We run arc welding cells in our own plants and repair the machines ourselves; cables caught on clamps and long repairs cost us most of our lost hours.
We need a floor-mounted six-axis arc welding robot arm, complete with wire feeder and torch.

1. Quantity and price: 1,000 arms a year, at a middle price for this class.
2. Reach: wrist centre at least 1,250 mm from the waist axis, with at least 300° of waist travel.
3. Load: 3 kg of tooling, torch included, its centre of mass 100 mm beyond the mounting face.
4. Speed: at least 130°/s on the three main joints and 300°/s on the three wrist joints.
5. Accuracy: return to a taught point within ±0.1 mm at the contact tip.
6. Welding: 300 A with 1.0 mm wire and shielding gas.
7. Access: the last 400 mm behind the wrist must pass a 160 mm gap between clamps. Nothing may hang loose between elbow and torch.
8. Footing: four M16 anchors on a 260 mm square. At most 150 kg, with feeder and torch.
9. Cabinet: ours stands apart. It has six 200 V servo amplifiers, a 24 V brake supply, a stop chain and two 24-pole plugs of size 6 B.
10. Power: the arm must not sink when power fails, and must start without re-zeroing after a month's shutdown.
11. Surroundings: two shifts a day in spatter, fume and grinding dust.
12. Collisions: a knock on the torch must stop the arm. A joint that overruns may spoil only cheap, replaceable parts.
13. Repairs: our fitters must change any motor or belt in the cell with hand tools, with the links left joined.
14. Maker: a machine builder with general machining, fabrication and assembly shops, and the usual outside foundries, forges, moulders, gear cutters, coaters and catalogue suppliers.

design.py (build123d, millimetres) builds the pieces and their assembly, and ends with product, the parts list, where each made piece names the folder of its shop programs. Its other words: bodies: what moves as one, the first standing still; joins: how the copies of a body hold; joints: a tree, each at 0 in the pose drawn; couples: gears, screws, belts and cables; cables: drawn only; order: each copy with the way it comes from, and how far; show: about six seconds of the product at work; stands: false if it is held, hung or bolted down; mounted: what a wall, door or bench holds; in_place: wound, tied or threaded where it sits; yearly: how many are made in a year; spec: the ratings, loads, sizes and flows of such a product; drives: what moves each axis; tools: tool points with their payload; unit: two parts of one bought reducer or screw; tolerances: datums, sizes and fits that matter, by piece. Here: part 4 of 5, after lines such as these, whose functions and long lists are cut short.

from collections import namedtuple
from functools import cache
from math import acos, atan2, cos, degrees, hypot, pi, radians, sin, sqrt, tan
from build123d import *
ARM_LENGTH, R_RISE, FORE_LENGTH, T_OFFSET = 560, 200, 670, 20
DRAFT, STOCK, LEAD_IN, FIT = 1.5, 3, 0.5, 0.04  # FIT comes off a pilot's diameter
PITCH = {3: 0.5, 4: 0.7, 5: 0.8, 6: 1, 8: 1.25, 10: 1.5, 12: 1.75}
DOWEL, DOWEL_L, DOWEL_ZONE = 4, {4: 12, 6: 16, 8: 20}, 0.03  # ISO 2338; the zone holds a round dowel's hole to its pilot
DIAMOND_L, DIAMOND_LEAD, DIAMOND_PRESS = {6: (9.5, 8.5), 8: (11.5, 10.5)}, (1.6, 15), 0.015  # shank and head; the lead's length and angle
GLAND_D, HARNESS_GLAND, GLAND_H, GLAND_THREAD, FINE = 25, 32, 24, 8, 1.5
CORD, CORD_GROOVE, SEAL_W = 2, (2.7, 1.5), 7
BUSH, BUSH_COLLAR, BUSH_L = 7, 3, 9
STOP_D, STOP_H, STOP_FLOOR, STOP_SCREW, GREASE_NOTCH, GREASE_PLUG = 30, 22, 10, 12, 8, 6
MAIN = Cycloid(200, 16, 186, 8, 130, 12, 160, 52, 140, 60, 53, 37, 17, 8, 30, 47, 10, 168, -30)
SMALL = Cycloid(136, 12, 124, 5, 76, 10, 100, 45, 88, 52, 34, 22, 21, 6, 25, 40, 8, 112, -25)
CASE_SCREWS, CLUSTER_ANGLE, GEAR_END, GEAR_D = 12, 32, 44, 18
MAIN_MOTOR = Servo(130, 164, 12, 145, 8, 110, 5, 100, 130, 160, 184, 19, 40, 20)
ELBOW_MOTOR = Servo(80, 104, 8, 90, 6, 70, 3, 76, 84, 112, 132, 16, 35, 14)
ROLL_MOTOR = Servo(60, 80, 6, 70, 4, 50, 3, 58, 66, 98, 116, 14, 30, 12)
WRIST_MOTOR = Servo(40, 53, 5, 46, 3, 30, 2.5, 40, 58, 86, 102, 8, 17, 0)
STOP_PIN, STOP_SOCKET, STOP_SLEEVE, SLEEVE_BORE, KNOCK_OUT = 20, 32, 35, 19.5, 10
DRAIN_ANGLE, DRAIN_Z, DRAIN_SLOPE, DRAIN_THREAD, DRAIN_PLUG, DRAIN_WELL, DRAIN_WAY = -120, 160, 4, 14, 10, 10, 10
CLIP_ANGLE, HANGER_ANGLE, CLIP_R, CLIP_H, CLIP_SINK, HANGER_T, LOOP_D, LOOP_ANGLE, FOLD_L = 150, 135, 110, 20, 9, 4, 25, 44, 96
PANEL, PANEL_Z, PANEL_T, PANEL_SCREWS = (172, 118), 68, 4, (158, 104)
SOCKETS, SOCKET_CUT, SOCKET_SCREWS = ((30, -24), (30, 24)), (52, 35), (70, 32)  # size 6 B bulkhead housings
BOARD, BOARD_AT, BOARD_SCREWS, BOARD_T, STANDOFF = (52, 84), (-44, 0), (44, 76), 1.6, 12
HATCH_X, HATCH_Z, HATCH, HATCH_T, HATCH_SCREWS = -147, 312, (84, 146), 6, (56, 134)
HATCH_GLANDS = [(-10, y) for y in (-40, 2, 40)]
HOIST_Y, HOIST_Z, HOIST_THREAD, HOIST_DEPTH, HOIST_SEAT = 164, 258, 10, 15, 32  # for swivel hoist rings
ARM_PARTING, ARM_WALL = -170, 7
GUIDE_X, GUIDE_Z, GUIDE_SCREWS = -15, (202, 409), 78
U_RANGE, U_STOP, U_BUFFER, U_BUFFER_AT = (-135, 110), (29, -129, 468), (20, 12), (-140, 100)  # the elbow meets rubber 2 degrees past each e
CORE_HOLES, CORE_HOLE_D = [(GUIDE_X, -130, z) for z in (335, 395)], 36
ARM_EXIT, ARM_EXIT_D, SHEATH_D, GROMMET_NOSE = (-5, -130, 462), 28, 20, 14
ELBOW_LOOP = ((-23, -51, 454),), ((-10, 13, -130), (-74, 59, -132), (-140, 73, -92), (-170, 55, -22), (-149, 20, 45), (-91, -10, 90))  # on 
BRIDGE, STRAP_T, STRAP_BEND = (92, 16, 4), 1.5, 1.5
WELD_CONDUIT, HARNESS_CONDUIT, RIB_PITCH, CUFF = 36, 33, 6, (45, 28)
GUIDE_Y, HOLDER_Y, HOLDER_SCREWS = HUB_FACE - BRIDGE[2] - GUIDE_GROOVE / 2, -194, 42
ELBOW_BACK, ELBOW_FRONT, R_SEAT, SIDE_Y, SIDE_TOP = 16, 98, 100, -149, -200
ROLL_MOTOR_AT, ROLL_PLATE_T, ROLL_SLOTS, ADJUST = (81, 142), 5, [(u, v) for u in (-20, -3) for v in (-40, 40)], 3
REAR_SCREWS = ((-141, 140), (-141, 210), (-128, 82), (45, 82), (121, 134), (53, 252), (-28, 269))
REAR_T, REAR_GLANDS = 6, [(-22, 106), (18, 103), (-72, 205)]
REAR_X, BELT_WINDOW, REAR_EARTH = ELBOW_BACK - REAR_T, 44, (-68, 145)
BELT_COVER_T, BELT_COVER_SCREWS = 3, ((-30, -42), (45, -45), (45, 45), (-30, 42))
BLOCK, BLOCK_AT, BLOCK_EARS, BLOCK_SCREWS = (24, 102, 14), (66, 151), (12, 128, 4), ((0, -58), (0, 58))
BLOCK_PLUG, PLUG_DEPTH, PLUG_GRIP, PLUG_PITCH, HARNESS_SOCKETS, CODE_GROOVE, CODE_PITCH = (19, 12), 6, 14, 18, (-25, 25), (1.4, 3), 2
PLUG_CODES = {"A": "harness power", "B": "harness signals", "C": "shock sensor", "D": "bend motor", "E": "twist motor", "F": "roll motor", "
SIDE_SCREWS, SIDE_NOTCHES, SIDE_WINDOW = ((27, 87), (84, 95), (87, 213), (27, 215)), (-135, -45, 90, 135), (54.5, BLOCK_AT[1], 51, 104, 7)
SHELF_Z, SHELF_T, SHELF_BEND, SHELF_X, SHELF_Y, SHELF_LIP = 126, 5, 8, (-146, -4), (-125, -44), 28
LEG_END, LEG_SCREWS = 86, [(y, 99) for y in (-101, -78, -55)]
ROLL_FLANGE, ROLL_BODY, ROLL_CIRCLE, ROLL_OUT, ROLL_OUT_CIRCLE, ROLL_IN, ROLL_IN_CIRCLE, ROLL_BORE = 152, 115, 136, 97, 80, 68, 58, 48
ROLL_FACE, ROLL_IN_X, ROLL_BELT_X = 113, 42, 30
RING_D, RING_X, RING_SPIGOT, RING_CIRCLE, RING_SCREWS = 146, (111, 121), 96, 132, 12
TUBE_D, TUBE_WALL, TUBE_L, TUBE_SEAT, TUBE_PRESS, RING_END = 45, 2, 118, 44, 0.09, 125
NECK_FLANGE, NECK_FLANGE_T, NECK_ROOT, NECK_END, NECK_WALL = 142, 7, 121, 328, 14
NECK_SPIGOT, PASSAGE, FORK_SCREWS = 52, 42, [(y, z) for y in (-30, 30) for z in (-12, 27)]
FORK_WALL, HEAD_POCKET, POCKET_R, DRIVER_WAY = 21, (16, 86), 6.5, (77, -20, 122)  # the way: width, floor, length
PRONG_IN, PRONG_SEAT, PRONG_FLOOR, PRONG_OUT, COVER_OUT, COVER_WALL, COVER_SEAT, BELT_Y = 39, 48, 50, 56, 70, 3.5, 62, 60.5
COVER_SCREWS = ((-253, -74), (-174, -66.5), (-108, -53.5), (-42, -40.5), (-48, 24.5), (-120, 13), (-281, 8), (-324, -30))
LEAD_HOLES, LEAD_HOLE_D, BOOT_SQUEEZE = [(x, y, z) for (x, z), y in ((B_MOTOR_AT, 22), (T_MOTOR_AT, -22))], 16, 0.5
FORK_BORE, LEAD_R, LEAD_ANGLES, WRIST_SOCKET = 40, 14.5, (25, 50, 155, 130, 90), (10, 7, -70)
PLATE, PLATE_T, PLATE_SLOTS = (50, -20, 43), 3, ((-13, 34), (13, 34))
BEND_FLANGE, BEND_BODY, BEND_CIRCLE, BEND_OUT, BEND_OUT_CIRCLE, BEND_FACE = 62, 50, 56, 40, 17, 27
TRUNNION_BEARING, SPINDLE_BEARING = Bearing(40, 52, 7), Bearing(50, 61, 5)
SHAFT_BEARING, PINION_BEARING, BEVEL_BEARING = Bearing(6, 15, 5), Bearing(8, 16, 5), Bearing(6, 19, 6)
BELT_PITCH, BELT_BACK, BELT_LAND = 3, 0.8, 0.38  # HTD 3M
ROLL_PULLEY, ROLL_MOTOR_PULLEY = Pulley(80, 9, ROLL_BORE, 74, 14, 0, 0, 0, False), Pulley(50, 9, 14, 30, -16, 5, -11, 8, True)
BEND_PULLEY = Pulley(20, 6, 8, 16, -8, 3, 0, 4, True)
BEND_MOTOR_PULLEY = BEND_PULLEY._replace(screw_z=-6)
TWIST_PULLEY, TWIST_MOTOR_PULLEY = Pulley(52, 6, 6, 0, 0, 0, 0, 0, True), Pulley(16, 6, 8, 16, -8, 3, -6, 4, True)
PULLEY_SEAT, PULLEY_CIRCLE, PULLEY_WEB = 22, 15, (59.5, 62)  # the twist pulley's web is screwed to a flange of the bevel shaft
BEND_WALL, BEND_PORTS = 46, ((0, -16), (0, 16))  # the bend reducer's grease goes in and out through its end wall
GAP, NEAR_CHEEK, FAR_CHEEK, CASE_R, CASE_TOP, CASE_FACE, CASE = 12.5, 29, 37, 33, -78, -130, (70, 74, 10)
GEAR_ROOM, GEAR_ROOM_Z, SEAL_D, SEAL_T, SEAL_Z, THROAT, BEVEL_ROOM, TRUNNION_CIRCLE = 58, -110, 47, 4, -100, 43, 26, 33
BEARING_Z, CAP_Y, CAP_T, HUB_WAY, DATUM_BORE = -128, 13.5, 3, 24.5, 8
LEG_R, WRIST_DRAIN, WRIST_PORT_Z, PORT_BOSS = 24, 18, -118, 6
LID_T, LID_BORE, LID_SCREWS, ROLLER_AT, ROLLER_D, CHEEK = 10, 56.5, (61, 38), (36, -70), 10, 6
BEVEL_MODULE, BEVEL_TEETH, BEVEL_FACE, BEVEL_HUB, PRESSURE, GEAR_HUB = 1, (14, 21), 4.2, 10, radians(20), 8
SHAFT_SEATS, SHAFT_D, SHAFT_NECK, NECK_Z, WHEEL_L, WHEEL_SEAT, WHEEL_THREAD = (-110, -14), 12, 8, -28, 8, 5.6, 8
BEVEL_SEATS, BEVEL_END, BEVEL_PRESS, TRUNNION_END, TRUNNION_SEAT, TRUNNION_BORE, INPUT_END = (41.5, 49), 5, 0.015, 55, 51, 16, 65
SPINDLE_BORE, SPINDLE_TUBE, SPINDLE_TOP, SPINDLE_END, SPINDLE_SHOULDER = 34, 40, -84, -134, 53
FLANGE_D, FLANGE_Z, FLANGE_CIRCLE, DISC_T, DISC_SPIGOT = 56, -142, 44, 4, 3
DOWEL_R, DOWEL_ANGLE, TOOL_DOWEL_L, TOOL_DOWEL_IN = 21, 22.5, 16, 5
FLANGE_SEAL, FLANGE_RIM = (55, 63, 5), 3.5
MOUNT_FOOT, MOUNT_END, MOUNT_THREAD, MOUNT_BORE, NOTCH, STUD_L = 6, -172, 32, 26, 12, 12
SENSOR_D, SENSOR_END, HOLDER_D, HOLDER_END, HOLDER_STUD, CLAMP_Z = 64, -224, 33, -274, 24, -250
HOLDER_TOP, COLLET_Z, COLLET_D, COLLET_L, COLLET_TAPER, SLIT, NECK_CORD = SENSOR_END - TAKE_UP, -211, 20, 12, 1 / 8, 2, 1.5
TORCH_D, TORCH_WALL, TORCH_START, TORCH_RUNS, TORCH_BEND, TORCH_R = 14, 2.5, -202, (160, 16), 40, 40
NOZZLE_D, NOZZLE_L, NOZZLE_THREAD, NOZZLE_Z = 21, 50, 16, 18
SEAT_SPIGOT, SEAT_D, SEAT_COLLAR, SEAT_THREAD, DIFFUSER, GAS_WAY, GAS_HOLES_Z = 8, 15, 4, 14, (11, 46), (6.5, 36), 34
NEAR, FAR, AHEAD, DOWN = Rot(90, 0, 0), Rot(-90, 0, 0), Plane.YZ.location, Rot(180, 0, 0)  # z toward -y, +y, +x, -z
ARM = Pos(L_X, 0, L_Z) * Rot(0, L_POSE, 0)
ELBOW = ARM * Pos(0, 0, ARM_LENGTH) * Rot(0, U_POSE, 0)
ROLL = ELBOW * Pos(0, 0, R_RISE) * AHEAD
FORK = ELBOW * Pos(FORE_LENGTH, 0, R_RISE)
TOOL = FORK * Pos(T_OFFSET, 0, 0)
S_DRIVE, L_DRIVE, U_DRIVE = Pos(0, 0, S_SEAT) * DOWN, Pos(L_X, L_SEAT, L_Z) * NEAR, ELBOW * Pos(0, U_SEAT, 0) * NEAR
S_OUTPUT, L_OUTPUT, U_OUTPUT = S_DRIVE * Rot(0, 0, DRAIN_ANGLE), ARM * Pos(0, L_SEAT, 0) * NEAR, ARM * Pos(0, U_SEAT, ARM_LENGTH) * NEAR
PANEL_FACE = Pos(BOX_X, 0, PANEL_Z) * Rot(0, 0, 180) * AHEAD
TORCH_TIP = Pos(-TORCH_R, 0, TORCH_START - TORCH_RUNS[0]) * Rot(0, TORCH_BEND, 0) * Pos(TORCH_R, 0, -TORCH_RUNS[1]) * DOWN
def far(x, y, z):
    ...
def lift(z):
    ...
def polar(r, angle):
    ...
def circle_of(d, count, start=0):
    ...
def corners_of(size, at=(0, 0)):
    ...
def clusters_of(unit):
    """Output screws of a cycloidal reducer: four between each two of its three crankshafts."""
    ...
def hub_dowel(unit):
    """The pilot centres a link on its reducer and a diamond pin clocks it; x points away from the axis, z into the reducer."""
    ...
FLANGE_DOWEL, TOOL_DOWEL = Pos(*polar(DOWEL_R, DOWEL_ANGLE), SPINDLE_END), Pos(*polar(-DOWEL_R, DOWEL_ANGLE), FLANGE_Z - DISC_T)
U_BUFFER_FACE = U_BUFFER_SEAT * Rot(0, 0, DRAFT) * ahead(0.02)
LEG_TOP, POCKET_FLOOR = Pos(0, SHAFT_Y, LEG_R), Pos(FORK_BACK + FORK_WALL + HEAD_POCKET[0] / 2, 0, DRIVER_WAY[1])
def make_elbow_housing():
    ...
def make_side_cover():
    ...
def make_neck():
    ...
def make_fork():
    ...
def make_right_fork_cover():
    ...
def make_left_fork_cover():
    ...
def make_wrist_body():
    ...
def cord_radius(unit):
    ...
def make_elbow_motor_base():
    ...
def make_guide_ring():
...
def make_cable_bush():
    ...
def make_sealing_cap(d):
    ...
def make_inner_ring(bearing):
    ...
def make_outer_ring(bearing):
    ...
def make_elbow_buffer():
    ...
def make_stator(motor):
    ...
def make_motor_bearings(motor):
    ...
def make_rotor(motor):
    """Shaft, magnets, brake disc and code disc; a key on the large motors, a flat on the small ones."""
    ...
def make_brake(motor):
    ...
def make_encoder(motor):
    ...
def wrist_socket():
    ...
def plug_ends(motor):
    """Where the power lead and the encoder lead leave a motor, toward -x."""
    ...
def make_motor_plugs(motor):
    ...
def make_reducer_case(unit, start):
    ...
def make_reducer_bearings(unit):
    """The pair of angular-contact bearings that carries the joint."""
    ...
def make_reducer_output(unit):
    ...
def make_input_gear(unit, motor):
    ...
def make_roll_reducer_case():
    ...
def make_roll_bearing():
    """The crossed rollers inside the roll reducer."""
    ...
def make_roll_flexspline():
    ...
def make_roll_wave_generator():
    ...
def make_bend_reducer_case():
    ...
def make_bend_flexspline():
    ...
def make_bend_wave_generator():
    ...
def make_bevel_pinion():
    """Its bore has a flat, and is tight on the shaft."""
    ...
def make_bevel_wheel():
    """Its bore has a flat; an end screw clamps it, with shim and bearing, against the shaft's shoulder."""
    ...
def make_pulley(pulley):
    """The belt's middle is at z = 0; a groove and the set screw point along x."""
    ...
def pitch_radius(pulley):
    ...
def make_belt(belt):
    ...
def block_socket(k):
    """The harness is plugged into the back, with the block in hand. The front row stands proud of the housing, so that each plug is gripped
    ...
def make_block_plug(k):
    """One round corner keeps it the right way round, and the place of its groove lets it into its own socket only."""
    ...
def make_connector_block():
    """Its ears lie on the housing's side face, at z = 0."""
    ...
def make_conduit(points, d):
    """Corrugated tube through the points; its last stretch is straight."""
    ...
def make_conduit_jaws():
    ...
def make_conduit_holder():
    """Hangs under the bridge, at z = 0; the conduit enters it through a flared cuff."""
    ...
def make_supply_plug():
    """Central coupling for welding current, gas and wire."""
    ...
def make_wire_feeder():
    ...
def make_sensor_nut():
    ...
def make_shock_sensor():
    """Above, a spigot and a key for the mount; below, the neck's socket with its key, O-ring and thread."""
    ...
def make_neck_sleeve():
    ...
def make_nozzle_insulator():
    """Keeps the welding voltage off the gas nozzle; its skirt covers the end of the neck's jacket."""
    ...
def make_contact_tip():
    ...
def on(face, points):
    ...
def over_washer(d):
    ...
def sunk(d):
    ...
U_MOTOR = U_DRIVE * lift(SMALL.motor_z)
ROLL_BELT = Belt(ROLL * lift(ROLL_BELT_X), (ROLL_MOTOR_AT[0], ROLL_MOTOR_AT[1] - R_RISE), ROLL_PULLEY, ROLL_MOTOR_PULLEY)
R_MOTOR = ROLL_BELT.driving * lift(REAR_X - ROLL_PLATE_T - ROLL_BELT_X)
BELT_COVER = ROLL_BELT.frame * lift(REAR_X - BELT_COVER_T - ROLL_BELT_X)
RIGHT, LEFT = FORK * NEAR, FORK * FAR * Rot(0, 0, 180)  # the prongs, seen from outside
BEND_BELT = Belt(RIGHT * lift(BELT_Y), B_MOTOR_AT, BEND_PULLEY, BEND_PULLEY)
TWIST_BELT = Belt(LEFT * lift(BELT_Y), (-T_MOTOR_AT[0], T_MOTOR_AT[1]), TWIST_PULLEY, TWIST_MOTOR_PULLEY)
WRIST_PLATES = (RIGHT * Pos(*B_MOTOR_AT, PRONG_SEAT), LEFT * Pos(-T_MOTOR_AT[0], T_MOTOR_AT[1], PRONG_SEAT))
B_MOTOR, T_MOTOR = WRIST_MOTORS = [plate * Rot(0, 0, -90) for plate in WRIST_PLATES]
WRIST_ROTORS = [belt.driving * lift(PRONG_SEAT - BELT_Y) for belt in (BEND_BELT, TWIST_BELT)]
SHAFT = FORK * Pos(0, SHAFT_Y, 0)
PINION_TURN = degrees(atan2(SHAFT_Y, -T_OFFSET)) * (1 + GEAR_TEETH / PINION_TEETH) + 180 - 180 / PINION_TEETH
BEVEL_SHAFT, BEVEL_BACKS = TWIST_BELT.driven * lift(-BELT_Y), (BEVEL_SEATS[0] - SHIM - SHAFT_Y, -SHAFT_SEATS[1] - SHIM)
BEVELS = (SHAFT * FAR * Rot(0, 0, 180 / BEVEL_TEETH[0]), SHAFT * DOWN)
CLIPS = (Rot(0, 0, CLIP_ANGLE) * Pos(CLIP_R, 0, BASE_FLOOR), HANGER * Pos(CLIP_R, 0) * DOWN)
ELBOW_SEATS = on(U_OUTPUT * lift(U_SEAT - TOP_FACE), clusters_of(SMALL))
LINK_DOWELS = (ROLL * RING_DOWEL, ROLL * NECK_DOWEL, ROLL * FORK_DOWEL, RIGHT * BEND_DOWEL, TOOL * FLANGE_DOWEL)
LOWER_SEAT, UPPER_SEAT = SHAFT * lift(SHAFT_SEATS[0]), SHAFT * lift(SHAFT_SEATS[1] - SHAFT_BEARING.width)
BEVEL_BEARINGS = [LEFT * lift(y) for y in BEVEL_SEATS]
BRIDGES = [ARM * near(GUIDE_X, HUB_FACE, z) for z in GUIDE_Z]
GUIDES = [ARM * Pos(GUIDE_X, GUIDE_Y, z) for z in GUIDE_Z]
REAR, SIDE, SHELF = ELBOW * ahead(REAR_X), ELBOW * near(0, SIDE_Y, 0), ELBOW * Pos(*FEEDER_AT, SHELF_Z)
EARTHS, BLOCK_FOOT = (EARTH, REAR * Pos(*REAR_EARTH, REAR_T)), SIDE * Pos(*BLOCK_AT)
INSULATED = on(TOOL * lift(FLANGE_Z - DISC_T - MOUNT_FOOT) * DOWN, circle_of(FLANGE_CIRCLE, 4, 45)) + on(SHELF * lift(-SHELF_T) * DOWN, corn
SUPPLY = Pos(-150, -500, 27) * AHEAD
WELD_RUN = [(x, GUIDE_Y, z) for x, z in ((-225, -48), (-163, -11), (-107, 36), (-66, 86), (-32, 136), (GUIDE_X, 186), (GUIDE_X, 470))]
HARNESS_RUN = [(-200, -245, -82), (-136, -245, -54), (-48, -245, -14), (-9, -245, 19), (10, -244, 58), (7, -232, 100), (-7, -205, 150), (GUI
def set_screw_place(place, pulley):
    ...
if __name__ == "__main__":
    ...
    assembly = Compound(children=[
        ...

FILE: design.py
        ARM * U_BUFFER_FACE * make_elbow_buffer(),  # Elbow buffer-1
        *[ARM * far(*point) * make_blanking_plug() for point in CORE_HOLES],  # Blanking plug
        ARM * far(*ARM_EXIT) * make_arm_grommet(),  # Arm grommet-1
        *[bridge * make_guide_bridge() for bridge in BRIDGES],  # Guide bridge
        *[bridge * lift(BRIDGE[2]) * make_guide_strap() for bridge in BRIDGES],  # Guide strap
        *[guide * make_guide_ring() for guide in GUIDES],  # Guide ring
        *[guide * make_conduit_jaws() for guide in GUIDES],  # Conduit jaws
        *[place * make_cap_screw(6, 16) for bridge in BRIDGES for place in on(bridge * lift(BRIDGE[2] + STRAP_T), pair_at(GUIDE_SCREWS))],  # Guide screw
        BRIDGES[0] * make_conduit_holder(),  # Conduit holder-1
        *[place * make_cap_screw(4, 12) for place in on(BRIDGES[0] * lift(BRIDGE[2]), pair_at(HOLDER_SCREWS))],  # Holder screw
        ARM * make_conduit(WELD_RUN, WELD_CONDUIT),  # Welding conduit-1
        ARM * make_conduit(HARNESS_RUN, HARNESS_CONDUIT),  # Harness conduit-1

        ELBOW * make_elbow_housing(),  # Elbow housing-1
        U_DRIVE * make_elbow_motor_base(),  # Elbow motor base-1
        U_DRIVE * lift(CORD / 2 - CORD_GROOVE[1]) * make_o_ring(2 * cord_radius(SMALL) - CORD, CORD),  # Elbow O-ring-1
        U_MOTOR * lift(ELBOW_MOTOR.pilot_h + 0.5) * make_shaft_seal(SMALL.hub, SMALL.seal, SEAL_W),  # Elbow shaft seal-1
        U_DRIVE * make_reducer_case(SMALL, 15),  # Elbow reducer case-1
        U_DRIVE * make_reducer_bearings(SMALL),  # Elbow reducer bearings-1
        U_OUTPUT * make_reducer_output(SMALL),  # Elbow reducer output-1
        U_DRIVE * make_input_gear(SMALL, ELBOW_MOTOR),  # Elbow input gear-1
        *[place * make_cap_screw(5, 30) for place in on(U_DRIVE * lift(SMALL.flange_t), circle_of(SMALL.circle, CASE_SCREWS, 15))],  # Elbow case screw
        *[place * make_washer(6) for place in ELBOW_SEATS],  # Elbow hub washer
        *[place * over_washer(6) * make_cap_screw(6, 35) for place in ELBOW_SEATS],  # Elbow hub screw
        U_OUTPUT * hub_dowel(SMALL) * make_diamond_pin(6),  # Elbow dowel-1
        U_MOTOR * make_stator(ELBOW_MOTOR),  # Elbow stator-1
        U_MOTOR * make_motor_bearings(ELBOW_MOTOR),  # Elbow motor bearings-1
        U_MOTOR * make_rotor(ELBOW_MOTOR),  # Elbow rotor-1
        U_MOTOR * make_brake(ELBOW_MOTOR),  # Elbow brake-1
        U_MOTOR * make_encoder(ELBOW_MOTOR),  # Elbow encoder-1
        U_MOTOR * make_motor_plugs(ELBOW_MOTOR),  # Elbow motor plugs-1
        *[place * make_cap_screw(6, 20) for place in on(U_MOTOR * lift(-ELBOW_MOTOR.flange_t) * DOWN, circle_of(ELBOW_MOTOR.circle, 4, 45))],  # Elbow motor screw
        SIDE * make_side_cover(),  # Side cover-1
        *[place * make_cap_screw(4, 16) for place in on(SIDE * lift(8), SIDE_SCREWS)],  # Side cover screw
        REAR * make_rear_cover(),  # Rear cover-1
        *[place * DOWN * make_cap_screw(5, 16) for place in on(REAR, REAR_SCREWS)],  # Rear cover screw
        BELT_COVER * make_belt_cover(),  # Belt cover-1
        *[place * DOWN * make_cap_screw(4, 8) for place in on(BELT_COVER, BELT_COVER_SCREWS)],  # Belt cover screw
        BLOCK_FOOT * make_connector_block(),  # Connector block-1
        BLOCK_FOOT * block_socket(0) * make_block_plug(0),  # Block plug A-1
        BLOCK_FOOT * block_socket(1) * make_block_plug(1),  # Block plug B-1
        BLOCK_FOOT * block_socket(2) * make_block_plug(2),  # Block plug C-1
        BLOCK_FOOT * block_socket(3) * make_block_plug(3),  # Block plug D-1
        BLOCK_FOOT * block_socket(4) * make_block_plug(4),  # Block plug E-1
        BLOCK_FOOT * block_socket(5) * make_block_plug(5),  # Block plug F-1
        BLOCK_FOOT * block_socket(6) * make_block_plug(6),  # Block plug G-1
        *[place * make_cap_screw(4, 10) for place in on(BLOCK_FOOT * lift(BLOCK_EARS[2]), BLOCK_SCREWS)],  # Block screw

        ROLL * make_roll_reducer_case(),  # Roll reducer case-1
        ROLL * make_roll_bearing(),  # Roll bearing-1
        ROLL * make_roll_flexspline(),  # Roll flexspline-1
        ROLL_BELT.driven * lift(-ROLL_BELT_X) * make_roll_wave_generator(),  # Roll wave generator-1
        *[place * make_cap_screw(5, 16) for place in on(ROLL * lift(R_SEAT + 4.5), circle_of(ROLL_CIRCLE, 8, 22.5))],  # Roll case screw
        ROLL_BELT.driven * make_pulley(ROLL_PULLEY),  # Roll pulley-1
        *[place * DOWN * make_cap_screw(3, 25) for place in on(ROLL_BELT.driven * lift(-ROLL_PULLEY.belt / 2 - 1), circle_of(ROLL_IN_CIRCLE, 6))],  # Roll pulley screw
        ROLL_BELT.frame * make_belt(ROLL_BELT),  # Roll belt-1
        ROLL_BELT.driving * make_pulley(ROLL_MOTOR_PULLEY),  # Roll motor pulley-1
        set_screw_place(ROLL_BELT.driving, ROLL_MOTOR_PULLEY) * make_set_screw(5, 8),  # Roll set screw-1
        R_MOTOR * make_roll_motor_plate(),  # Roll motor plate-1
        *[place * DOWN * make_cap_screw(5, 10) for place in on(R_MOTOR, ROLL_SLOTS)],  # Roll plate screw
        R_MOTOR * make_stator(ROLL_MOTOR),  # Roll stator-1
        R_MOTOR * make_motor_bearings(ROLL_MOTOR),  # Roll motor bearings-1
        R_MOTOR * make_rotor(ROLL_MOTOR),  # Roll rotor-1
        R_MOTOR * make_brake(ROLL_MOTOR),  # Roll brake-1
        R_MOTOR * make_encoder(ROLL_MOTOR),  # Roll encoder-1
        R_MOTOR * make_motor_plugs(ROLL_MOTOR),  # Roll motor plugs-1
        *[place * make_cap_screw(4, 10) for place in on(R_MOTOR * lift(-ROLL_MOTOR.flange_t) * DOWN, circle_of(ROLL_MOTOR.circle, 4, 45))],  # Roll motor screw
        ROLL * make_roll_ring(),  # Roll ring-1
        ROLL * make_cable_tube(),  # Cable tube-1
        *[place * make_cap_screw(5, 16) for place in on(ROLL * lift(RING_END - 5), circle_of(ROLL_OUT_CIRCLE, 8))],  # Roll ring screw
        ROLL * make_neck(),  # Neck-1
        *[place * sunk(DOWEL) * make_dowel(DOWEL, DOWEL_L[DOWEL]) for place in LINK_DOWELS],  # Dowel
        *[place * make_cap_screw(5, 16) for place in on(ROLL * lift(RING_X[1] + NECK_FLANGE_T), circle_of(RING_CIRCLE, RING_SCREWS, 15))],  # Neck screw
        FORK * make_fork(),  # Fork-1
        ROLL * lift(NECK_END + 8) * make_lead_grommet(),  # Lead grommet-1
        *[place * make_cap_screw(8, 35) for place in on(ROLL * lift(NECK_END + FORK_WALL), FORK_SCREWS)],  # Fork screw
        RIGHT * make_right_fork_cover(),  # Right fork cover-1
        RIGHT * make_left_fork_cover(),  # Left fork cover-1
        *[RIGHT * Pos(*point) * turn * lift(COVER_SEAT) * make_cap_screw(3, 12) for turn in (Location(), DOWN) for point in COVER_SCREWS],  # Fork cover screw

        *[plate * make_wrist_motor_plate() for plate in WRIST_PLATES],  # Wrist motor plate
        *[place * make_cap_screw(4, 10) for plate in WRIST_PLATES for place in on(plate * lift(PLATE_T), PLATE_SLOTS)],  # Wrist plate screw
        *[motor * make_stator(WRIST_MOTOR) for motor in WRIST_MOTORS],  # Wrist stator
        *[motor * make_motor_bearings(WRIST_MOTOR) for motor in WRIST_MOTORS],  # Wrist motor bearings
        *[rotor * make_rotor(WRIST_MOTOR) for rotor in WRIST_ROTORS],  # Wrist rotor
        *[motor * make_brake(WRIST_MOTOR) for motor in WRIST_MOTORS],  # Wrist brake
        *[motor * make_encoder(WRIST_MOTOR) for motor in WRIST_MOTORS],  # Wrist encoder
        *[motor * wrist_socket() * make_wrist_plug() for motor in WRIST_MOTORS],  # Wrist plug
        *[motor * wrist_socket() * make_plug_boot() for motor in WRIST_MOTORS],  # Plug boot
        *[place * make_cap_screw(3, 8) for plate in WRIST_PLATES for place in on(plate * lift(PLATE_T), circle_of(WRIST_MOTOR.circle, 4, 45))],  # Wrist motor screw
        BEND_BELT.driven * make_pulley(BEND_PULLEY),  # Bend pulley-1
        BEND_BELT.driving * make_pulley(BEND_MOTOR_PULLEY),  # Bend motor pulley-1
        TWIST_BELT.driving * make_pulley(TWIST_MOTOR_PULLEY),  # Twist motor pulley-1
        *[set_screw_place(*pair) * make_set_screw(3, 4) for pair in ((BEND_BELT.driving, BEND_MOTOR_PULLEY), (BEND_BELT.driven, BEND_PULLEY), (TWIST_BELT.driving, TWIST_MOTOR_PULLEY))],  # Pulley set screw
        TWIST_BELT.driven * make_pulley(TWIST_PULLEY),  # Twist pulley-1
        *[place * make_cap_screw(3, 6) for place in on(BEVEL_SHAFT * lift(PULLEY_WEB[1]), circle_of(PULLEY_CIRCLE, 4))],  # Twist pulley screw
        BEND_BELT.frame * make_belt(BEND_BELT),  # Bend belt-1
        TWIST_BELT.frame * make_belt(TWIST_BELT),  # Twist belt-1
        RIGHT * make_bend_reducer_case(),  # Bend reducer case-1
        RIGHT * make_bend_flexspline(),  # Bend flexspline-1
        BEND_BELT.driven * lift(-BELT_Y) * make_bend_wave_generator(),  # Bend wave generator-1
        *[place * make_cap_screw(3, 12) for place in on(RIGHT * lift(PRONG_SEAT + 4), circle_of(BEND_CIRCLE, 8))],  # Bend case screw

        FORK * make_wrist_body(),  # Wrist body-1
        *[place * make_cap_screw(4, 16) for place in on(RIGHT * lift(BEND_FACE - 10) * DOWN, circle_of(BEND_OUT_CIRCLE, 6))],  # Bend hub screw
        LEFT * lift(CAP_Y) * make_sealing_cap(BEVEL_ROOM),  # Large sealing cap-1
        FORK * LEG_TOP * make_set_screw(WRIST_DRAIN, DRAIN_PLUG),  # Wrist drain plug-1
        LEFT * make_trunnion(),  # Trunnion-1
        *[place * make_cap_screw(3, 20) for place in on(LEFT * lift(TRUNNION_SEAT), circle_of(TRUNNION_CIRCLE, 4, 45))],  # Trunnion screw
        LEFT * lift(PRONG_SEAT - TRUNNION_BEARING.width) * make_inner_ring(TRUNNION_BEARING),  # Trunnion bearing inner ring-1
        LEFT * lift(PRONG_SEAT - TRUNNION_BEARING.width) * make_outer_ring(TRUNNION_BEARING),  # Trunnion bearing outer ring-1
        UPPER_SEAT * make_inner_ring(SHAFT_BEARING),  # Shaft bearing inner ring-1
        UPPER_SEAT * make_outer_ring(SHAFT_BEARING),  # Shaft bearing outer ring-1
        LOWER_SEAT * make_inner_ring(PINION_BEARING),  # Pinion bearing inner ring-1
        LOWER_SEAT * make_outer_ring(PINION_BEARING),  # Pinion bearing outer ring-1
        LOWER_SEAT * lift(PINION_BEARING.width) * make_wave_spring(),  # Wave washer-1
        *[place * make_inner_ring(BEVEL_BEARING) for place in BEVEL_BEARINGS],  # Bevel bearing inner ring
        *[place * make_outer_ring(BEVEL_BEARING) for place in BEVEL_BEARINGS],  # Bevel bearing outer ring
        BEVEL_SHAFT * make_bevel_shaft(),  # Bevel shaft-1
        BEVELS[0] * make_bevel_pinion(),  # Bevel pinion-1
        BEVELS[1] * make_bevel_wheel(),  # Bevel wheel-1
        LEFT * make_bearing_spacer(),  # Bearing spacer-1
        *[gear * lift(back) * make_gear_shim() for gear, back in zip(BEVELS, BEVEL_BACKS)],  # Gear shim
        SHAFT * lift(-WHEEL_SEAT) * make_washer(3),  # Wheel washer-1
        SHAFT * lift(-WHEEL_SEAT) * over_washer(3) * make_cap_screw(3, 8),  # Wheel screw-1
        SHAFT * make_twist_shaft(),  # Twist shaft-1
        SHAFT * Rot(0, 0, PINION_TURN) * make_twist_pinion(),  # Twist pinion-1
        TOOL * make_spindle(),  # Spindle-1
        TOOL * lift(SPINDLE_TOP) * make_cable_bush(),  # Cable bush-1
        TOOL * lift(SEAL_Z) * DOWN * make_shaft_seal(SPINDLE_TUBE, SEAL_D, SEAL_T),  # Spindle seal-1
        TOOL * lift(BEARING_Z) * make_inner_ring(SPINDLE_BEARING),  # Spindle bearing inner ring-1
        TOOL * lift(BEARING_Z) * make_outer_ring(SPINDLE_BEARING),  # Spindle bearing outer ring-1
        TOOL * lift(BEARING_Z - LID_T) * make_bearing_lid(),  # Bearing lid-1
        *[place * make_cap_screw(3, 16) for place in on(TOOL * lift(BEARING_Z - LID_T) * DOWN, corners_of(LID_SCREWS))],  # Lid screw
        RIGHT * Pos(*ROLLER_AT) * make_cable_roller(),  # Cable roller-1
        RIGHT * Pos(*ROLLER_AT, GAP + CHEEK - 1) * make_cap_screw(4, 35),  # Roller screw-1
        TOOL * make_tool_flange(),  # Tool flange-1
        TOOL * lift(BEARING_Z - LID_T + LEAD_IN) * make_flange_seal(),  # Flange seal-1
        *[place * make_cap_screw(3, 10) for place in on(TOOL * lift(FLANGE_Z + 3.5) * DOWN, circle_of(FLANGE_CIRCLE, 4))],  # Flange screw

        TOOL * lift(FLANGE_Z - DISC_T) * make_insulating_disc(),  # Insulating disc-1
        TOOL * make_sensor_mount(),  # Sensor mount-1
        *[place * make_insulating_bush() for place in INSULATED],  # Insulating bush
        *[place * lift(BUSH_COLLAR) * make_washer(5) for place in INSULATED],  # Bush washer
        *[place * lift(BUSH_COLLAR) * over_washer(5) * make_cap_screw(5, 20) for place in INSULATED[:4]],  # Mount screw

        TOOL * TOOL_DOWEL * lift(-TOOL_DOWEL_IN) * make_dowel(DOWEL, TOOL_DOWEL_L),  # Insulating dowel-1
        TOOL * make_sensor_nut(),  # Sensor nut-1
        TOOL * make_shock_sensor(),  # Shock sensor-1
        TOOL * lift(COLLET_Z + 1) * make_o_ring(TORCH_D, NECK_CORD),  # Neck O-ring-1
        TOOL * make_neck_collet(),  # Neck collet-1
        TOOL * make_neck_holder(),  # Neck holder-1
        TOOL * make_holder_cap(),  # Holder cap-1
        TOOL * far(0, TORCH_D / 2 + 8, CLAMP_Z) * make_set_screw(5, 8),  # Torch clamp screw-1
        TOOL * make_torch_neck(),  # Torch neck-1
        TOOL * make_neck_sleeve(),  # Neck sleeve-1
        TOOL * make_neck_jacket(),  # Neck jacket-1
        TOOL * TORCH_TIP * make_nozzle_seat(),  # Nozzle seat-1
        TOOL * TORCH_TIP * make_nozzle_insulator(),  # Nozzle insulator-1
        TOOL * TORCH_TIP * make_contact_tip(),  # Contact tip-1
        TOOL * TORCH_TIP * make_gas_nozzle(),  # Gas nozzle-1
        ELBOW * make_feeder_bracket(),  # Feeder bracket-1
        *[place * DOWN * make_cap_screw(6, 12) for place in on(REAR * lift(-SHELF_T), LEG_SCREWS)],  # Bracket screw
        SHELF * make_feeder_pad(),  # Feeder pad-1
        *[place * lift(BUSH_COLLAR) * over_washer(5) * make_cap_screw(5, 25) for place in INSULATED[4:]],  # Feeder screw
        ELBOW * make_wire_feeder(),  # Wire feeder-1
        SUPPLY * make_supply_plug(),  # Supply plug-1
    ])


# ---------------------------------------------------------------- Product
def spot(frame, point=(0, 0, 0)):
    return [round(v, 4) for v in (frame * Pos(*point)).position]


def way(frame, direction=(0, 0, 1)):
    return [round(v, 6) for v in ((frame * Pos(*direction)).position - frame.position).normalized()]


def copies(name, last, first=1):
    return [f"{name}-{k}" for k in range(first, last + 1)]


def each(names, k=1):
    return [f"{name}-{k}" for name in names.split(", ")]


def made(names, material, finish, **more):
    return {name: {"folder": name.lower().replace(" ", "_"), "material": material, "finish": finish, **more} for name in names.split(", ")}


def bought(title, material, finish, grams, *threaded, **more):
    return {"bought": title, "material": material, "finish": finish, "grams": grams, **more} | ({"threads": sum(threaded, [])} if threaded else {})


def threads(points, d, z0, z1, male=False):
    return [{"male": male, "d": d, "pitch": PITCH.get(d, FINE), "from": [*point, z0], "to": [*point, z1]} for point in points]


def motor_pieces(name, motor, rating, grams):
    title = f"AC servo motor 200 V {rating}, with 24 V brake and absolute encoder"
    flange = [threads(circle_of(motor.circle, 4, 45), motor.screw, 0, -motor.flange_t)] * (motor == WRIST_MOTOR)
    shaft = [threads([(0, 0)], 5, motor.shaft_l, motor.shaft_l - 14)] * (motor in (MAIN_MOTOR, ELBOW_MOTOR))
    parts = [("stator", DARK, 0.57, flange), ("motor bearings", "ground steel", 0.01, []), ("rotor", "steel", 0.22, shaft), ("brake", DARK, 0.14, []), ("encoder", "black plastic", 0.04, [])]
    parts += [("motor plugs", "dark grey paint", 0.02, [])] * bool(motor.plug)
    return {f"{name} {part}": bought(title, "steel", finish, round(share * grams), *threaded) for part, finish, share, threaded in parts}


def motor_case(name, k=1):
    return [f"{name} {part}-{k}" for part in ("stator", "motor bearings", "brake", "encoder") + ("motor plugs",) * (name != "Wrist")]


def cycloid_pieces(name, unit, rating, grams):
    title = f"cycloidal reducer, {rating}, with main bearings and input gear"
    return {f"{name} reducer case": bought(title, "steel", "#27314a paint", round(0.42 * grams)),
            f"{name} reducer bearings": bought(title, "steel", "ground steel", round(0.06 * grams)),
            f"{name} reducer output": bought(title, "steel", "steel", round(0.5 * grams), threads(clusters_of(unit), unit.out_screw, unit.out_h, unit.out_h - 16)),
            f"{name} input gear": bought(title, "steel", "blackened steel", round(0.02 * grams))}


def pulley_piece(pulley, grams):
    outer = pulley.hub / 2 if pulley.screw_z else pitch_radius(pulley) - 1.7
    thread = [{"male": False, "d": pulley.screw, "pitch": PITCH.get(pulley.screw), "from": [pulley.bore / 2, 0, pulley.screw_z], "to": [outer, 0, pulley.screw_z]}]
    return bought(f"timing pulley HTD 3M, {pulley.teeth} teeth, {pulley.belt} mm belt, bore {pulley.bore}", "aluminium", "aluminium", grams, *[thread] * bool(pulley.screw))


def belt_piece(belt):
    title = f"timing belt HTD 3M, {belt.width} wide, endless, {belt.teeth * BELT_PITCH} long"
    return bought(title, "rubber", "black rubber", round(belt.length * belt.width / 450), flexible=True)


def ring_pieces(name, title, grams):
    return {f"{name} {side} ring": bought(title, "bearing steel", "ground steel", grams / 2) for side in ("inner", "outer")}


def rings(name, k=1):
    return each(f"{name} inner ring, {name} outer ring", k)


def hinge(name, on, moves, frame, direction=(0, 0, 1), span=None):
    return {"name": name, "type": "hinge", "on": on, "moves": moves, "at": spot(frame), "axis": way(frame, direction)} | ({"range": list(span)} if span else {})


def put(names, frame=None, travel=0):
    """Comes in along the frame's z axis: from above, or from below if the travel is negative."""
    names = names if isinstance(names, list) else [names] if names[0] == "@" or names[-1].isdigit() else each(names)
    return {"put": names} | ({"from": way(frame, (0, 0, travel)), "travel": abs(travel)} if travel else {})


def group(name, frame, travel, *steps):
    return [{"group": name, "steps": list(steps)}, put("@" + name, frame, travel)]


def fit_reducer(name, k, drive, ports, screws):
    return [*group(f"{name} motor base {k}", drive, 120, put(f"{name} motor base-{k}"), put(f"{name} shaft seal-{k}", drive, -20), put(f"{name} O-ring-{k}", drive, 10),
                   put(ports, drive, -20)),
            put(each(f"{name} reducer case, {name} reducer bearings, {name} reducer output", k), drive, 100),
            put(copies(f"{name} case screw", *screws), drive, 130)]


def fit_hub(name, screws, frame, travel):
    return [put(copies(f"{name} hub {part}", *screws), frame, travel) for part in ("washer", "screw")]


def fit_earth(k):
    return [put(copy, EARTHS[k - 1], 40) for copy in each("Earth lug, Earth washer, Earth screw", k)]


def fit_motor(name, k, drive, screw):
    return [*group(f"{name} motor {k}", drive, -200, put([*motor_case(name, k), f"{name} rotor-{k}"]), put(f"{name} input gear-{k}", drive, 50), put(f"Input gear screw-{screw}", drive, 50)),
            put(copies(f"{name} motor screw", 4 * k, 4 * k - 3), drive, -220)]


def fit_wrist_motor(k, side, name, belt, screw, fix_pulley):
    """With the motor slid forward, the driven pulley goes onto its shaft inside the belt, which so passes over no flange; then the belt is drawn tight."""
    return [*group(f"wrist motor {k}", side, 120, put([*motor_case("Wrist", k), f"Wrist rotor-{k}"]), put(f"Wrist motor plate-{k}", side, 25),
                   put(copies("Wrist motor screw", 4 * k, 4 * k - 3), side, 25), put(f"{name} motor pulley", side, 20), put(screw, belt.driving * AHEAD, 45)),
            put(f"{name} pulley", side, 20), {"put": [f"{name} belt-1"], "in_place": "wound"}, fix_pulley,
            put(copies("Wrist plate screw", 2 * k, 2 * k - 1), side, 30), put(f"Wrist plug-{k}", FORK, 90), put(f"Plug boot-{k}", FORK, 90)]


def via(body, frame, *points):
    """Points of a cable on one body: (x, y, z), or with its direction (x, y, z, dx, dy, dz)."""
    return [(body, Vector(spot(frame, point[:3])), point[3:] and way(frame, point[3:])) for point in points]


def cable(d, *stretches, finish="black rubber"):
    stops, through = sum(stretches, []), []
    for (_, before, _), (body, at, heading), (_, after, _) in zip(stops[:1] + stops, stops, stops[1:] + stops[-1:]):
        heading = heading or sum((step.normalized() for step in (at - before, after - at) if step.length), Vector()).normalized()
        through.append([body, [round(v, 1) for v in at], [round(v, 3) for v in heading]])
    return {"d": d, "finish": finish, "through": through}


def rolling_loop(out=0, wide=0):
    """From the clip on the base's floor to the clip under the turning head."""
    low, high = (spot(clip, (0, 0, CLIP_H))[2] for clip in CLIPS)
    r, middle, bow = CLIP_R + out, (low + high) / 2, (high - low) / 2 + wide
    lower, upper = ([LOOP_ANGLE + (end - LOOP_ANGLE) * k / 4 for k in range(5)] + [end + 5] for end in (CLIP_ANGLE, HANGER_ANGLE))
    turn = [(*polar(r, angle), middle + bow * v, *polar((FOLD_L + wide) * v * r / CLIP_R, angle + 90), bow * u)
            for u, v in (polar(1, step) for step in range(-60, 90, 30)) for angle in [LOOP_ANGLE - degrees((FOLD_L + wide) * u / CLIP_R)]]
    return (via("base", FLOOR, *[(*polar(r, angle), middle - bow, *polar(1, angle - 90), 0) for angle in reversed(lower)])
            + via("head", FLOOR, *turn, *[(*polar(r, angle), middle + bow, *polar(1, angle + 90), 0) for angle in upper]))


def waist_loop(gland, signal):
    """From a socket, through the sleeve that rolls in the base, up through one of the head's glands."""
    nest, (x, y), (out, wide) = 1 - gland, HATCH_GLANDS[gland], polar(*LOOP_LAY[gland][signal])
    x += HATCH_X + PAIR[signal]
    return (via("base", PANEL_FACE * Pos(*SOCKETS[signal]), (11 * nest, 0, PANEL_T - 18, 0, 0, -1)) + via("base", FLOOR, (-150, -8 - 11 * nest, 42 + 22 * signal))
            + rolling_loop(out, wide)
            + via("head", FLOOR, (*polar(124 + out / 2, 165 + 6 * nest), 232 + wide), (x, y, HATCH_Z - 12, 0, 0, 1), (x, y, GLAND_TOP, 0, 0, 1)))


def to_plug(body, frame, motor, signal):
    return via(body, frame, (*plug_ends(motor)[signal], 1, 0, 0))


def shoulder_loop(aside=0):
    """The slack between turning head and lower arm."""
    loop = ((-215, -65, 425), (-285, -105, 500), (-275, -135, 600), (-190, -160, 680), (-114, -165, 620), (-130, -160, 550), (-182, -160, 495), (-222, -168, 425), (-205, -195, 310))
    return via("head", Pos(0, aside, 0), *loop, (-110, -235, 240))


def rear_gland(k, u, v, inward=False):
    y, z = REAR_GLANDS[k]
    return via("elbow", ELBOW, *[(x, y + u, z + v, 1 if inward else -1, 0, 0) for x in (REAR_X - GLAND_H, REAR_X + GLAND_THREAD)[:: 1 if inward else -1]])


def from_plug(k, signal):
    """From a plug at the front of the connector block, round inside the side cover, and in through the window beside the block."""
    (u, y, v), (x, z) = spot(ELBOW.inverse() * BLOCK_FOOT * block_socket(k), (4 - 8 * signal, 0, PLUG_GRIP)), LEAD_WAYS[k][signal]
    bow = hypot(u - x, v - z) / 2
    turn = [((u + x + along * (u - x)) / 2, y - bow * out, (v + z + along * (v - z)) / 2) for along, out in (polar(1, 60), polar(1, 120))]
    return via("elbow", ELBOW, (u, y, v, 0, -1, 0), *turn, (x, y, z, 0, 1, 0), (x, SIDE_Y + BLOCK[2], z, 0, 1, 0))


def elbow_loop(aside=0):
    """The slack from the arm's grommet round behind the barrel to the elbow's gland."""
    arm = ARM * lift(-aside)
    return (via("arm", arm * far(*ARM_EXIT), (0, 0, -ARM_WALL - 1, 0, 0, 1), (0, 0, GROMMET_NOSE, 0, 0, 1)) + via("arm", arm, *ELBOW_LOOP[0])
            + via("elbow", ELBOW, *[(x * (1 + aside / hypot(x, z)), y, z * (1 + aside / hypot(x, z))) for x, y, z in ELBOW_LOOP[1]])
            + rear_gland(0, 0, aside, inward=True))


def arm_harness(signal):
    """Through the conduit and the lower arm to the connector block on the elbow housing."""
    aside, (x, y, z) = PAIR[signal], ARM_EXIT
    inside = ((GUIDE_X + 2, -185, 255), (x, -180, 340), (x, -180, z - 50, 0, 0, 1))
    return (waist_loop(0, signal) + shoulder_loop(aside) + via("arm", ARM * Pos(0, aside, 0), *HARNESS_RUN, *inside) + elbow_loop(aside)
            + via("elbow", ELBOW, (60, -58, 110 + 18 * signal)) + via("elbow", BLOCK_FOOT * block_socket(signal), (0, 0, PLUG_GRIP, 0, 0, -1)))


def motor_lead(plug, signal, v):
    """From the connector block out through the rear cover, to the elbow or the roll motor."""
    u = 8 * signal - 4
    return from_plug(plug, signal) + via("elbow", ELBOW, (58 - u, -22, 128 + 2 * v)) + rear_gland(1, u, v)


def through_roll(plug, signal, angle, u, v):
    """Beside the torch cable through the roll axis."""
    y, z = polar(LEAD_R, angle)
    return (from_plug(plug, signal) + via("elbow", ELBOW, (42 + v, u - 86, 185)) + rear_gland(2, u, v)
            + via("elbow", ELBOW, (-36, (REAR_GLANDS[2][0] + u + y) / 2, R_RISE + (v + z) / 2), (-12, y, R_RISE + z, 1, 0, 0))
            + via("upper arm", ROLL, (y, z, RING_END, 0, 0, 1), (y, z, NECK_END + 22, 0, 0, 1)))


def along_prong(k, aside=0):
    """The bend motor's leads keep to the wall of the left prong."""
    return via("upper arm", FORK, *[(-285, 28 + aside, 12), (-250, 27 + aside, 11)] * (k == 0))


def wrist_lead(k, signal, *place):
    return cable(4, through_roll(3 + k, signal, *place), along_prong(k, 2.2 - 4.4 * signal), to_plug("upper arm", WRIST_MOTORS[k], WRIST_MOTOR, signal))


def lead_sleeve(k):
    """Silicone on glass braid keeps spatter and the torch cable off a wrist motor's two leads, from the grommet to the boot."""
    start = polar(LEAD_R, sum(LEAD_ANGLES[2 * k:2 * k + 2]) / 2)
    return cable(10, via("upper arm", ROLL, (*start, NECK_END + 20, 0, 0, 1)), along_prong(k), via("upper arm", WRIST_MOTORS[k] * wrist_socket(), (0, 0, 14, 0, 0, -1)))


def floor_loop(out, z):
    """The slack from the supply plug that lets the waist turn."""
    return via("base", SUPPLY, (-out / 2, 0, 0, 0, 0, -1)) + via("base", FLOOR, (-480, -500 - out, z, -1, 0, 0), (-590 - out, -390, z), (-480, -280 + out, z, 1, 0, 0), (-320, -290 + out, z))


BLUE, DARK, FLOOR, CENTRE = "#5a7cba paint", "#2a2224 paint", Location(), [(0, 0)]
GLAND_TOP, CONDUIT, GREEN = HATCH_Z + HATCH_T + GLAND_H, "#2b2220 plastic", "#9ab820 plastic"
PAIR = (-4, 5)  # a power and a signal cable side by side
LOOP_LAY = (((7, 0), (8, 180)), ((7.5, 113), (9, 59)), ((7.5, -113), (9, -59)))  # radius and angle in the waist's sleeve: the pairs of arm, shoulder and waist
LEAD_WAYS = {2: [(44, 106)], 3: [(48, 116), (42, 116)], 4: [(47, 130), (41, 130)], 5: [(48, 138), (41, 140)], 6: [(48, 145), (40, 160)]}  # where each plug's leads pass the side window
MAIN_RATIO, ELBOW_RATIO, ROLL_RATIO, BEND_RATIO = 121, 105, 50, 80
ROLL_REDUCER = f"strain wave reducer, large-bore unit with crossed roller bearing, {ROLL_RATIO} to 1, 76 N m, bore {ROLL_BORE}"
BEND_REDUCER = f"strain wave reducer, flat unit 17 with crossed roller bearing, {BEND_RATIO} to 1, 15 N m"
FEEDER, SENSOR = "wire feeder, four rolls, 42 V 90 W, with gas valve", "torch collision sensor with 24 V break contact, insulated 350 A socket, keys and coupling nut"
CAP_SCREWS = {
    "M3x6": "Board, Twist pulley", "M3x8": "Wrist motor, Wheel", "M3x10": "Flange", "M3x12": "Fork cover, Bend case", "M3x16": "Lid", "M3x20": "Trunnion", "M3x25": "Roll pulley",
    "M4x8": "Socket, Belt cover", "M4x10": "Block, Roll motor, Wrist plate", "M4x12": "Holder", "M4x16": "Side cover, Bend hub", "M4x35": "Roller",
    "M5x8": "Earth", "M5x10": "Roll plate, Clip", "M5x12": "Panel", "M5x16": "Harness plate, Rear cover, Roll case, Roll ring, Neck", "M5x20": "Mount", "M5x25": "Feeder", "M5x30": "Elbow case",
    "M5x45": "Input gear", "M6x12": "Bracket, Boss", "M6x16": "Guide", "M6x20": "Elbow motor", "M6x35": "Elbow hub", "M8x25": "Main motor", "M8x35": "Fork", "M8x40": "Main case, Main hub",
    "M8x45": "Hanger", "M12x30": "Stop"}
SET_SCREWS = {"M3x4": "Pulley set", "M5x8": "Roll set, Torch clamp"}
BLOCK_PLUGS = [f"Block plug {code}-1" for code in PLUG_CODES]
ARM_DOWELS, BEND_PILOT = ["Main dowel-2", "Elbow dowel-1"], [BEND_OUT / 2, -BEND_FACE - 1, 0]
PAINTED_OVER = ("Main hub", "Main case", "Elbow hub", "Boss")

product = {
    "name": "Six-axis arc welding robot",
    "yearly": 1000,
    "pieces": {
        **made("Base", "cast iron", BLUE),
        **made("Turning head, Lower arm, Elbow housing, Side cover, Neck, Fork, Right fork cover, Left fork cover, Wrist body", "aluminium A356", BLUE),
        **made("Connector plate, Harness plate, Rear cover, Belt cover, Bearing lid", "mild steel S235", BLUE),
        **made("Feeder bracket", "structural steel S355", BLUE),
        **made("Guide bridge, Guide strap, Roll motor plate, Wrist motor plate, Loop hanger, Loop tray", "mild steel S235", "zinc steel"),
        **made("Stop pin", "mild steel S235", "blackened steel"),
        **made("Main motor base, Elbow motor base, Cable tube, Sensor mount", "aluminium 6061-T6", "aluminium"),
        **made("Roll ring", "steel C45", "zinc steel"),
        **made("Trunnion, Tool flange", "steel C45", "blackened steel"),
        **made("Bevel shaft, Twist shaft, Spindle", "alloy steel 42CrMo4", "steel"),
        **made("Twist pinion", "case-hardening steel 16MnCr5", "steel"),
        **made("Guide ring, Cable roller", "acetal (POM)", "black plastic"),
        **made("Insulating disc, Feeder pad", "phenolic laminate", "#8a3a24 plastic"),
        **made("Holder cap", "phenolic laminate", "#b98d5e plastic"),
        **made("Neck holder, Neck collet", "brass C360", "brass"),
        **made("Nozzle seat", "brass C360", "brass", threads=threads(CENTRE, SEAT_THREAD, SEAT_COLLAR + 3, SEAT_COLLAR + STUD_L, male=True)),
        **made("Gas nozzle", "copper", "copper", threads=threads(CENTRE, NOZZLE_THREAD, NOZZLE_Z, NOZZLE_Z + STUD_L + 3)),
        **made("Torch neck", "copper", "copper"),
        **made("Neck jacket", "stainless steel 304", "stainless steel"),
        **made("Battery board", "FR4", "green plastic"),
        **motor_pieces("Main", MAIN_MOTOR, "0.9 kW, 5.4 N m, to 3500 rpm", 7500),
        **motor_pieces("Elbow", ELBOW_MOTOR, "0.45 kW, 2.9 N m, to 3000 rpm", 3600),
        **motor_pieces("Roll", ROLL_MOTOR, "200 W, 0.64 N m, to 5000 rpm", 1500),
        **motor_pieces("Wrist", WRIST_MOTOR, "100 W, 0.32 N m, to 5000 rpm, short shaft", 700),
        **cycloid_pieces("Main", MAIN, f"{MAIN_RATIO} to 1, 500 N m", 10500),
        **cycloid_pieces("Elbow", SMALL, f"{ELBOW_RATIO} to 1, 245 N m", 3600),
        "Roll reducer case": bought(ROLL_REDUCER, "steel", "steel", 1700),
        "Roll bearing": bought(ROLL_REDUCER, "steel", "ground steel", 150),
        "Roll flexspline": bought(ROLL_REDUCER, "steel", "steel", 740, threads(circle_of(ROLL_OUT_CIRCLE, 8), 5, ROLL_FACE, ROLL_FACE - 12)),
        "Roll wave generator": bought(ROLL_REDUCER, "steel", "blackened steel", 900, threads(circle_of(ROLL_IN_CIRCLE, 6), 3, ROLL_IN_X, ROLL_IN_X + 9)),
        "Bend reducer case": bought(BEND_REDUCER, "steel", "blackened steel", 200, threads(BEND_PORTS, 6, PRONG_SEAT + 4, BEND_WALL)),
        "Bend flexspline": bought(BEND_REDUCER, "steel", "steel", 105, threads(circle_of(BEND_OUT_CIRCLE, 6), 4, BEND_FACE, BEND_FACE + 8)),
        "Bend wave generator": bought(BEND_REDUCER, "steel", "steel", 65),
        "Bevel pinion": bought(f"bevel gear, module {BEVEL_MODULE}, {BEVEL_TEETH[0]} teeth, case-hardened, lapped as a pair", "steel", "blackened steel", 5),
        "Bevel wheel": bought(f"bevel gear, module {BEVEL_MODULE}, {BEVEL_TEETH[1]} teeth, case-hardened, lapped as a pair", "steel", "blackened steel", 10),
        "Gear shim": bought("shim ring 6 x 8.5, 0.3 to 0.7 thick in steps of 0.02", "steel", "steel", 0.1),
        "Bearing spacer": bought("spacer ring 6 x 8.5 x 1.5, ground", "steel", "ground steel", 0.3),
        "Wave washer": bought("wave washer for a bearing of 16, 2 high when free, 25 N at 1", "spring steel", "blackened steel", 0.1),
        "Wheel washer": bought("washer ISO 7093, M3", "steel", "zinc steel", 0.3),
        "Bush washer": {"bought": "ISO7089 M5"},
        "Tray screw": {"bought": "ISO10642 M4x10"},
        "Main hub washer": bought("washer ISO 7092, M8, hardened 300 HV", "steel", BLUE, 1.5),
        **{name: bought("washer ISO 7092, M6, hardened 300 HV", "steel", BLUE, 0.8) for name in ("Elbow hub washer", "Boss washer")},
        **{name: bought(f"diamond locating pin {d} x {sum(DIAMOND_L[d]):g}, straight, hardened, shank p6, head {d - FIT:g}", "steel", "ground steel", grams)
           for name, d, grams in (("Main dowel", MAIN.out_screw, 7.2), ("Elbow dowel", SMALL.out_screw, 3.3))},
        "Dowel": {"bought": f"ISO2338 {DOWEL}x{DOWEL_L[DOWEL]}"},
        "Insulating dowel": bought(f"dowel pin {DOWEL} x {TOOL_DOWEL_L}, zirconia", "ceramic", "white plastic", 1.2),
        "Roll pulley": pulley_piece(ROLL_PULLEY, 130),
        "Roll motor pulley": pulley_piece(ROLL_MOTOR_PULLEY, 60),
        "Bend pulley": pulley_piece(BEND_PULLEY, 6),
        "Bend motor pulley": pulley_piece(BEND_MOTOR_PULLEY, 7),
        "Twist pulley": pulley_piece(TWIST_PULLEY, 39),
        "Twist motor pulley": pulley_piece(TWIST_MOTOR_PULLEY, 4),
        "Roll belt": belt_piece(ROLL_BELT),
        "Bend belt": belt_piece(BEND_BELT),
        "Twist belt": belt_piece(TWIST_BELT),
        **{f"{name} bearing {side} ring": {"bought": f"BEARING {size}"} for name, size in (("Shaft", 696), ("Pinion", 688)) for side in ("inner", "outer")},
        **{f"Bevel bearing {side} ring": bought("sealed ball bearing 626-2RS, 6 x 19 x 6", "bearing steel", "ground steel", grams) for side, grams in (("inner", 2.5), ("outer", 6))},
        **ring_pieces("Trunnion bearing", "sealed ball bearing 6808, 40 x 52 x 7", 32),
        **ring_pieces("Spindle bearing", "crossed roller bearing 50 x 61 x 5, 2.4 kN", 32),
        "Main O-ring": {"bought": f"ORING {2 * cord_radius(MAIN) - CORD:g}x{CORD}"},
        "Elbow O-ring": {"bought": f"ORING {2 * cord_radius(SMALL) - CORD:g}x{CORD}"},
        "Neck O-ring": {"bought": f"ORING {TORCH_D}x{NECK_CORD}", "material": "rubber FKM"},
        "Main shaft seal": bought("rotary shaft seal 30 x 47 x 7, type A, nbr", "rubber NBR", "black rubber", 16),
        "Elbow shaft seal": bought("rotary shaft seal 25 x 40 x 7, type A, nbr", "rubber NBR", "black rubber", 12),
        "Spindle seal": bought("rotary shaft seal 40 x 47 x 4, nbr", "rubber NBR", "black rubber", 4),
        "Flange seal": bought("rotary shaft seal {} x {} x {} with dust lip, fkm".format(*FLANGE_SEAL), "rubber FKM", "black rubber", 8),
        "Large sealing cap": bought(f"sealing cap {BEVEL_ROOM} x 3, nbr", "rubber NBR", "black rubber", 3),
        "Blanking plug": bought(f"blanking plug {CORE_HOLE_D}", "rubber", "black rubber", 6),
        "Lead grommet": bought(f"split multi-hole grommet {FORK_BORE}", "rubber", "black rubber", 12),
        "Arm grommet": bought(f"split strain-relief grommet {ARM_EXIT_D}, gripping {SHEATH_D}", "rubber", "black rubber", 8),
        "Wrist plug": bought("keyed motor plug for power, brake and encoder, 250 V 3 A", "PA6", "black plastic", 3),
        "Plug boot": bought(f"sealing boot 11 x {LEAD_HOLE_D}, silicone", "silicone", "black rubber", 2),
        **{f"Block plug {code}": bought(f"plug for the connector block, coding {code} ({use}), 250 V 10 A", "PA6", "white plastic", 4) for code, use in PLUG_CODES.items()},
        "Earth washer": bought("toothed lock washer DIN 6798 A 5.3", "spring steel", "zinc steel", 0.3),
        "Earth lug": bought("ring terminal M5 for 2.5 mm2", "copper", "zinc steel", 1.5),
        "Neck sleeve": bought(f"heat-shrink sleeve {TORCH_D}, PTFE, 0.6 wall, 260 C", "PTFE", "white plastic", 9, flexible=True),
        "Nozzle insulator": bought(f"nozzle insulator M{SEAT_THREAD} to M{NOZZLE_THREAD}, ceramic", "ceramic", "#8f7560 plastic", 9, threads(CENTRE, SEAT_THREAD, SEAT_COLLAR, SEAT_COLLAR + STUD_L + 0.6),
                                   threads(CENTRE, NOZZLE_THREAD, NOZZLE_Z + 3, NOZZLE_Z + STUD_L, male=True)),
        "Cable bush": bought(f"flanged cable bush {SPINDLE_BORE}", "rubber", "black rubber", 9),
        "Grease nipple": bought("cone grease nipple M6", "zinc steel", "zinc steel", 3, threads(CENTRE, 6, 0, -5.5, male=True)),
        "Grease plug": bought("grease plug M6, taper thread, hexagon socket", "steel", "blackened steel", 1, threads(CENTRE, 6, 0, -GREASE_PLUG, male=True)),
        "Drain plug": bought(f"screw plug DIN 906 M{DRAIN_THREAD} x 1.5, taper thread", "steel", "zinc steel", 9, threads(CENTRE, DRAIN_THREAD, 0, -DRAIN_PLUG, male=True)),
        "Wrist drain plug": bought(f"headless screw plug M{WRIST_DRAIN} x 1.5, parallel thread with a sealing coat", "steel", "zinc steel", 15, threads(CENTRE, WRIST_DRAIN, 0, -DRAIN_PLUG, male=True)),
        "Hoist plug": bought("screw plug M10 with collar and hexagon socket", "steel", "zinc steel", 12, threads(CENTRE, HOIST_THREAD, 0, -12, male=True)),
        "Stop buffer": bought(f"bonded stop bush {STOP_SCREW} x {STOP_D} x {STOP_H}, counterbored", "steel", "black rubber", 35),
        "Stop sleeve": bought(f"buffer sleeve {SLEEVE_BORE} x {STOP_D} x {STOP_SLEEVE}, urethane 90 Shore A", "TPU", "black rubber", 16),
        "Elbow buffer": bought("bonded bump stop {} x {} with a steel stud M6".format(*U_BUFFER), "rubber", "black rubber", 11, threads(CENTRE, 6, 0, -9, male=True)),
        "Standoff": {"bought": f"STANDOFF M3x{STANDOFF}"},
        "Insulating bush": bought("flanged insulating bush M5, glass-filled PPS", "PPS-GF40", "#5a4030 plastic", 0.6),
        "Socket": bought("keyed heavy-duty connector socket, size 6 B, 24 poles and earth, 250 V 10 A", "aluminium", "grey paint", 160),
        "Cable gland": bought("cable gland M25 x 1.5 with multi-hole insert", "PA6", "black plastic", 20, threads(CENTRE, GLAND_D, 0, -GLAND_THREAD, male=True)),
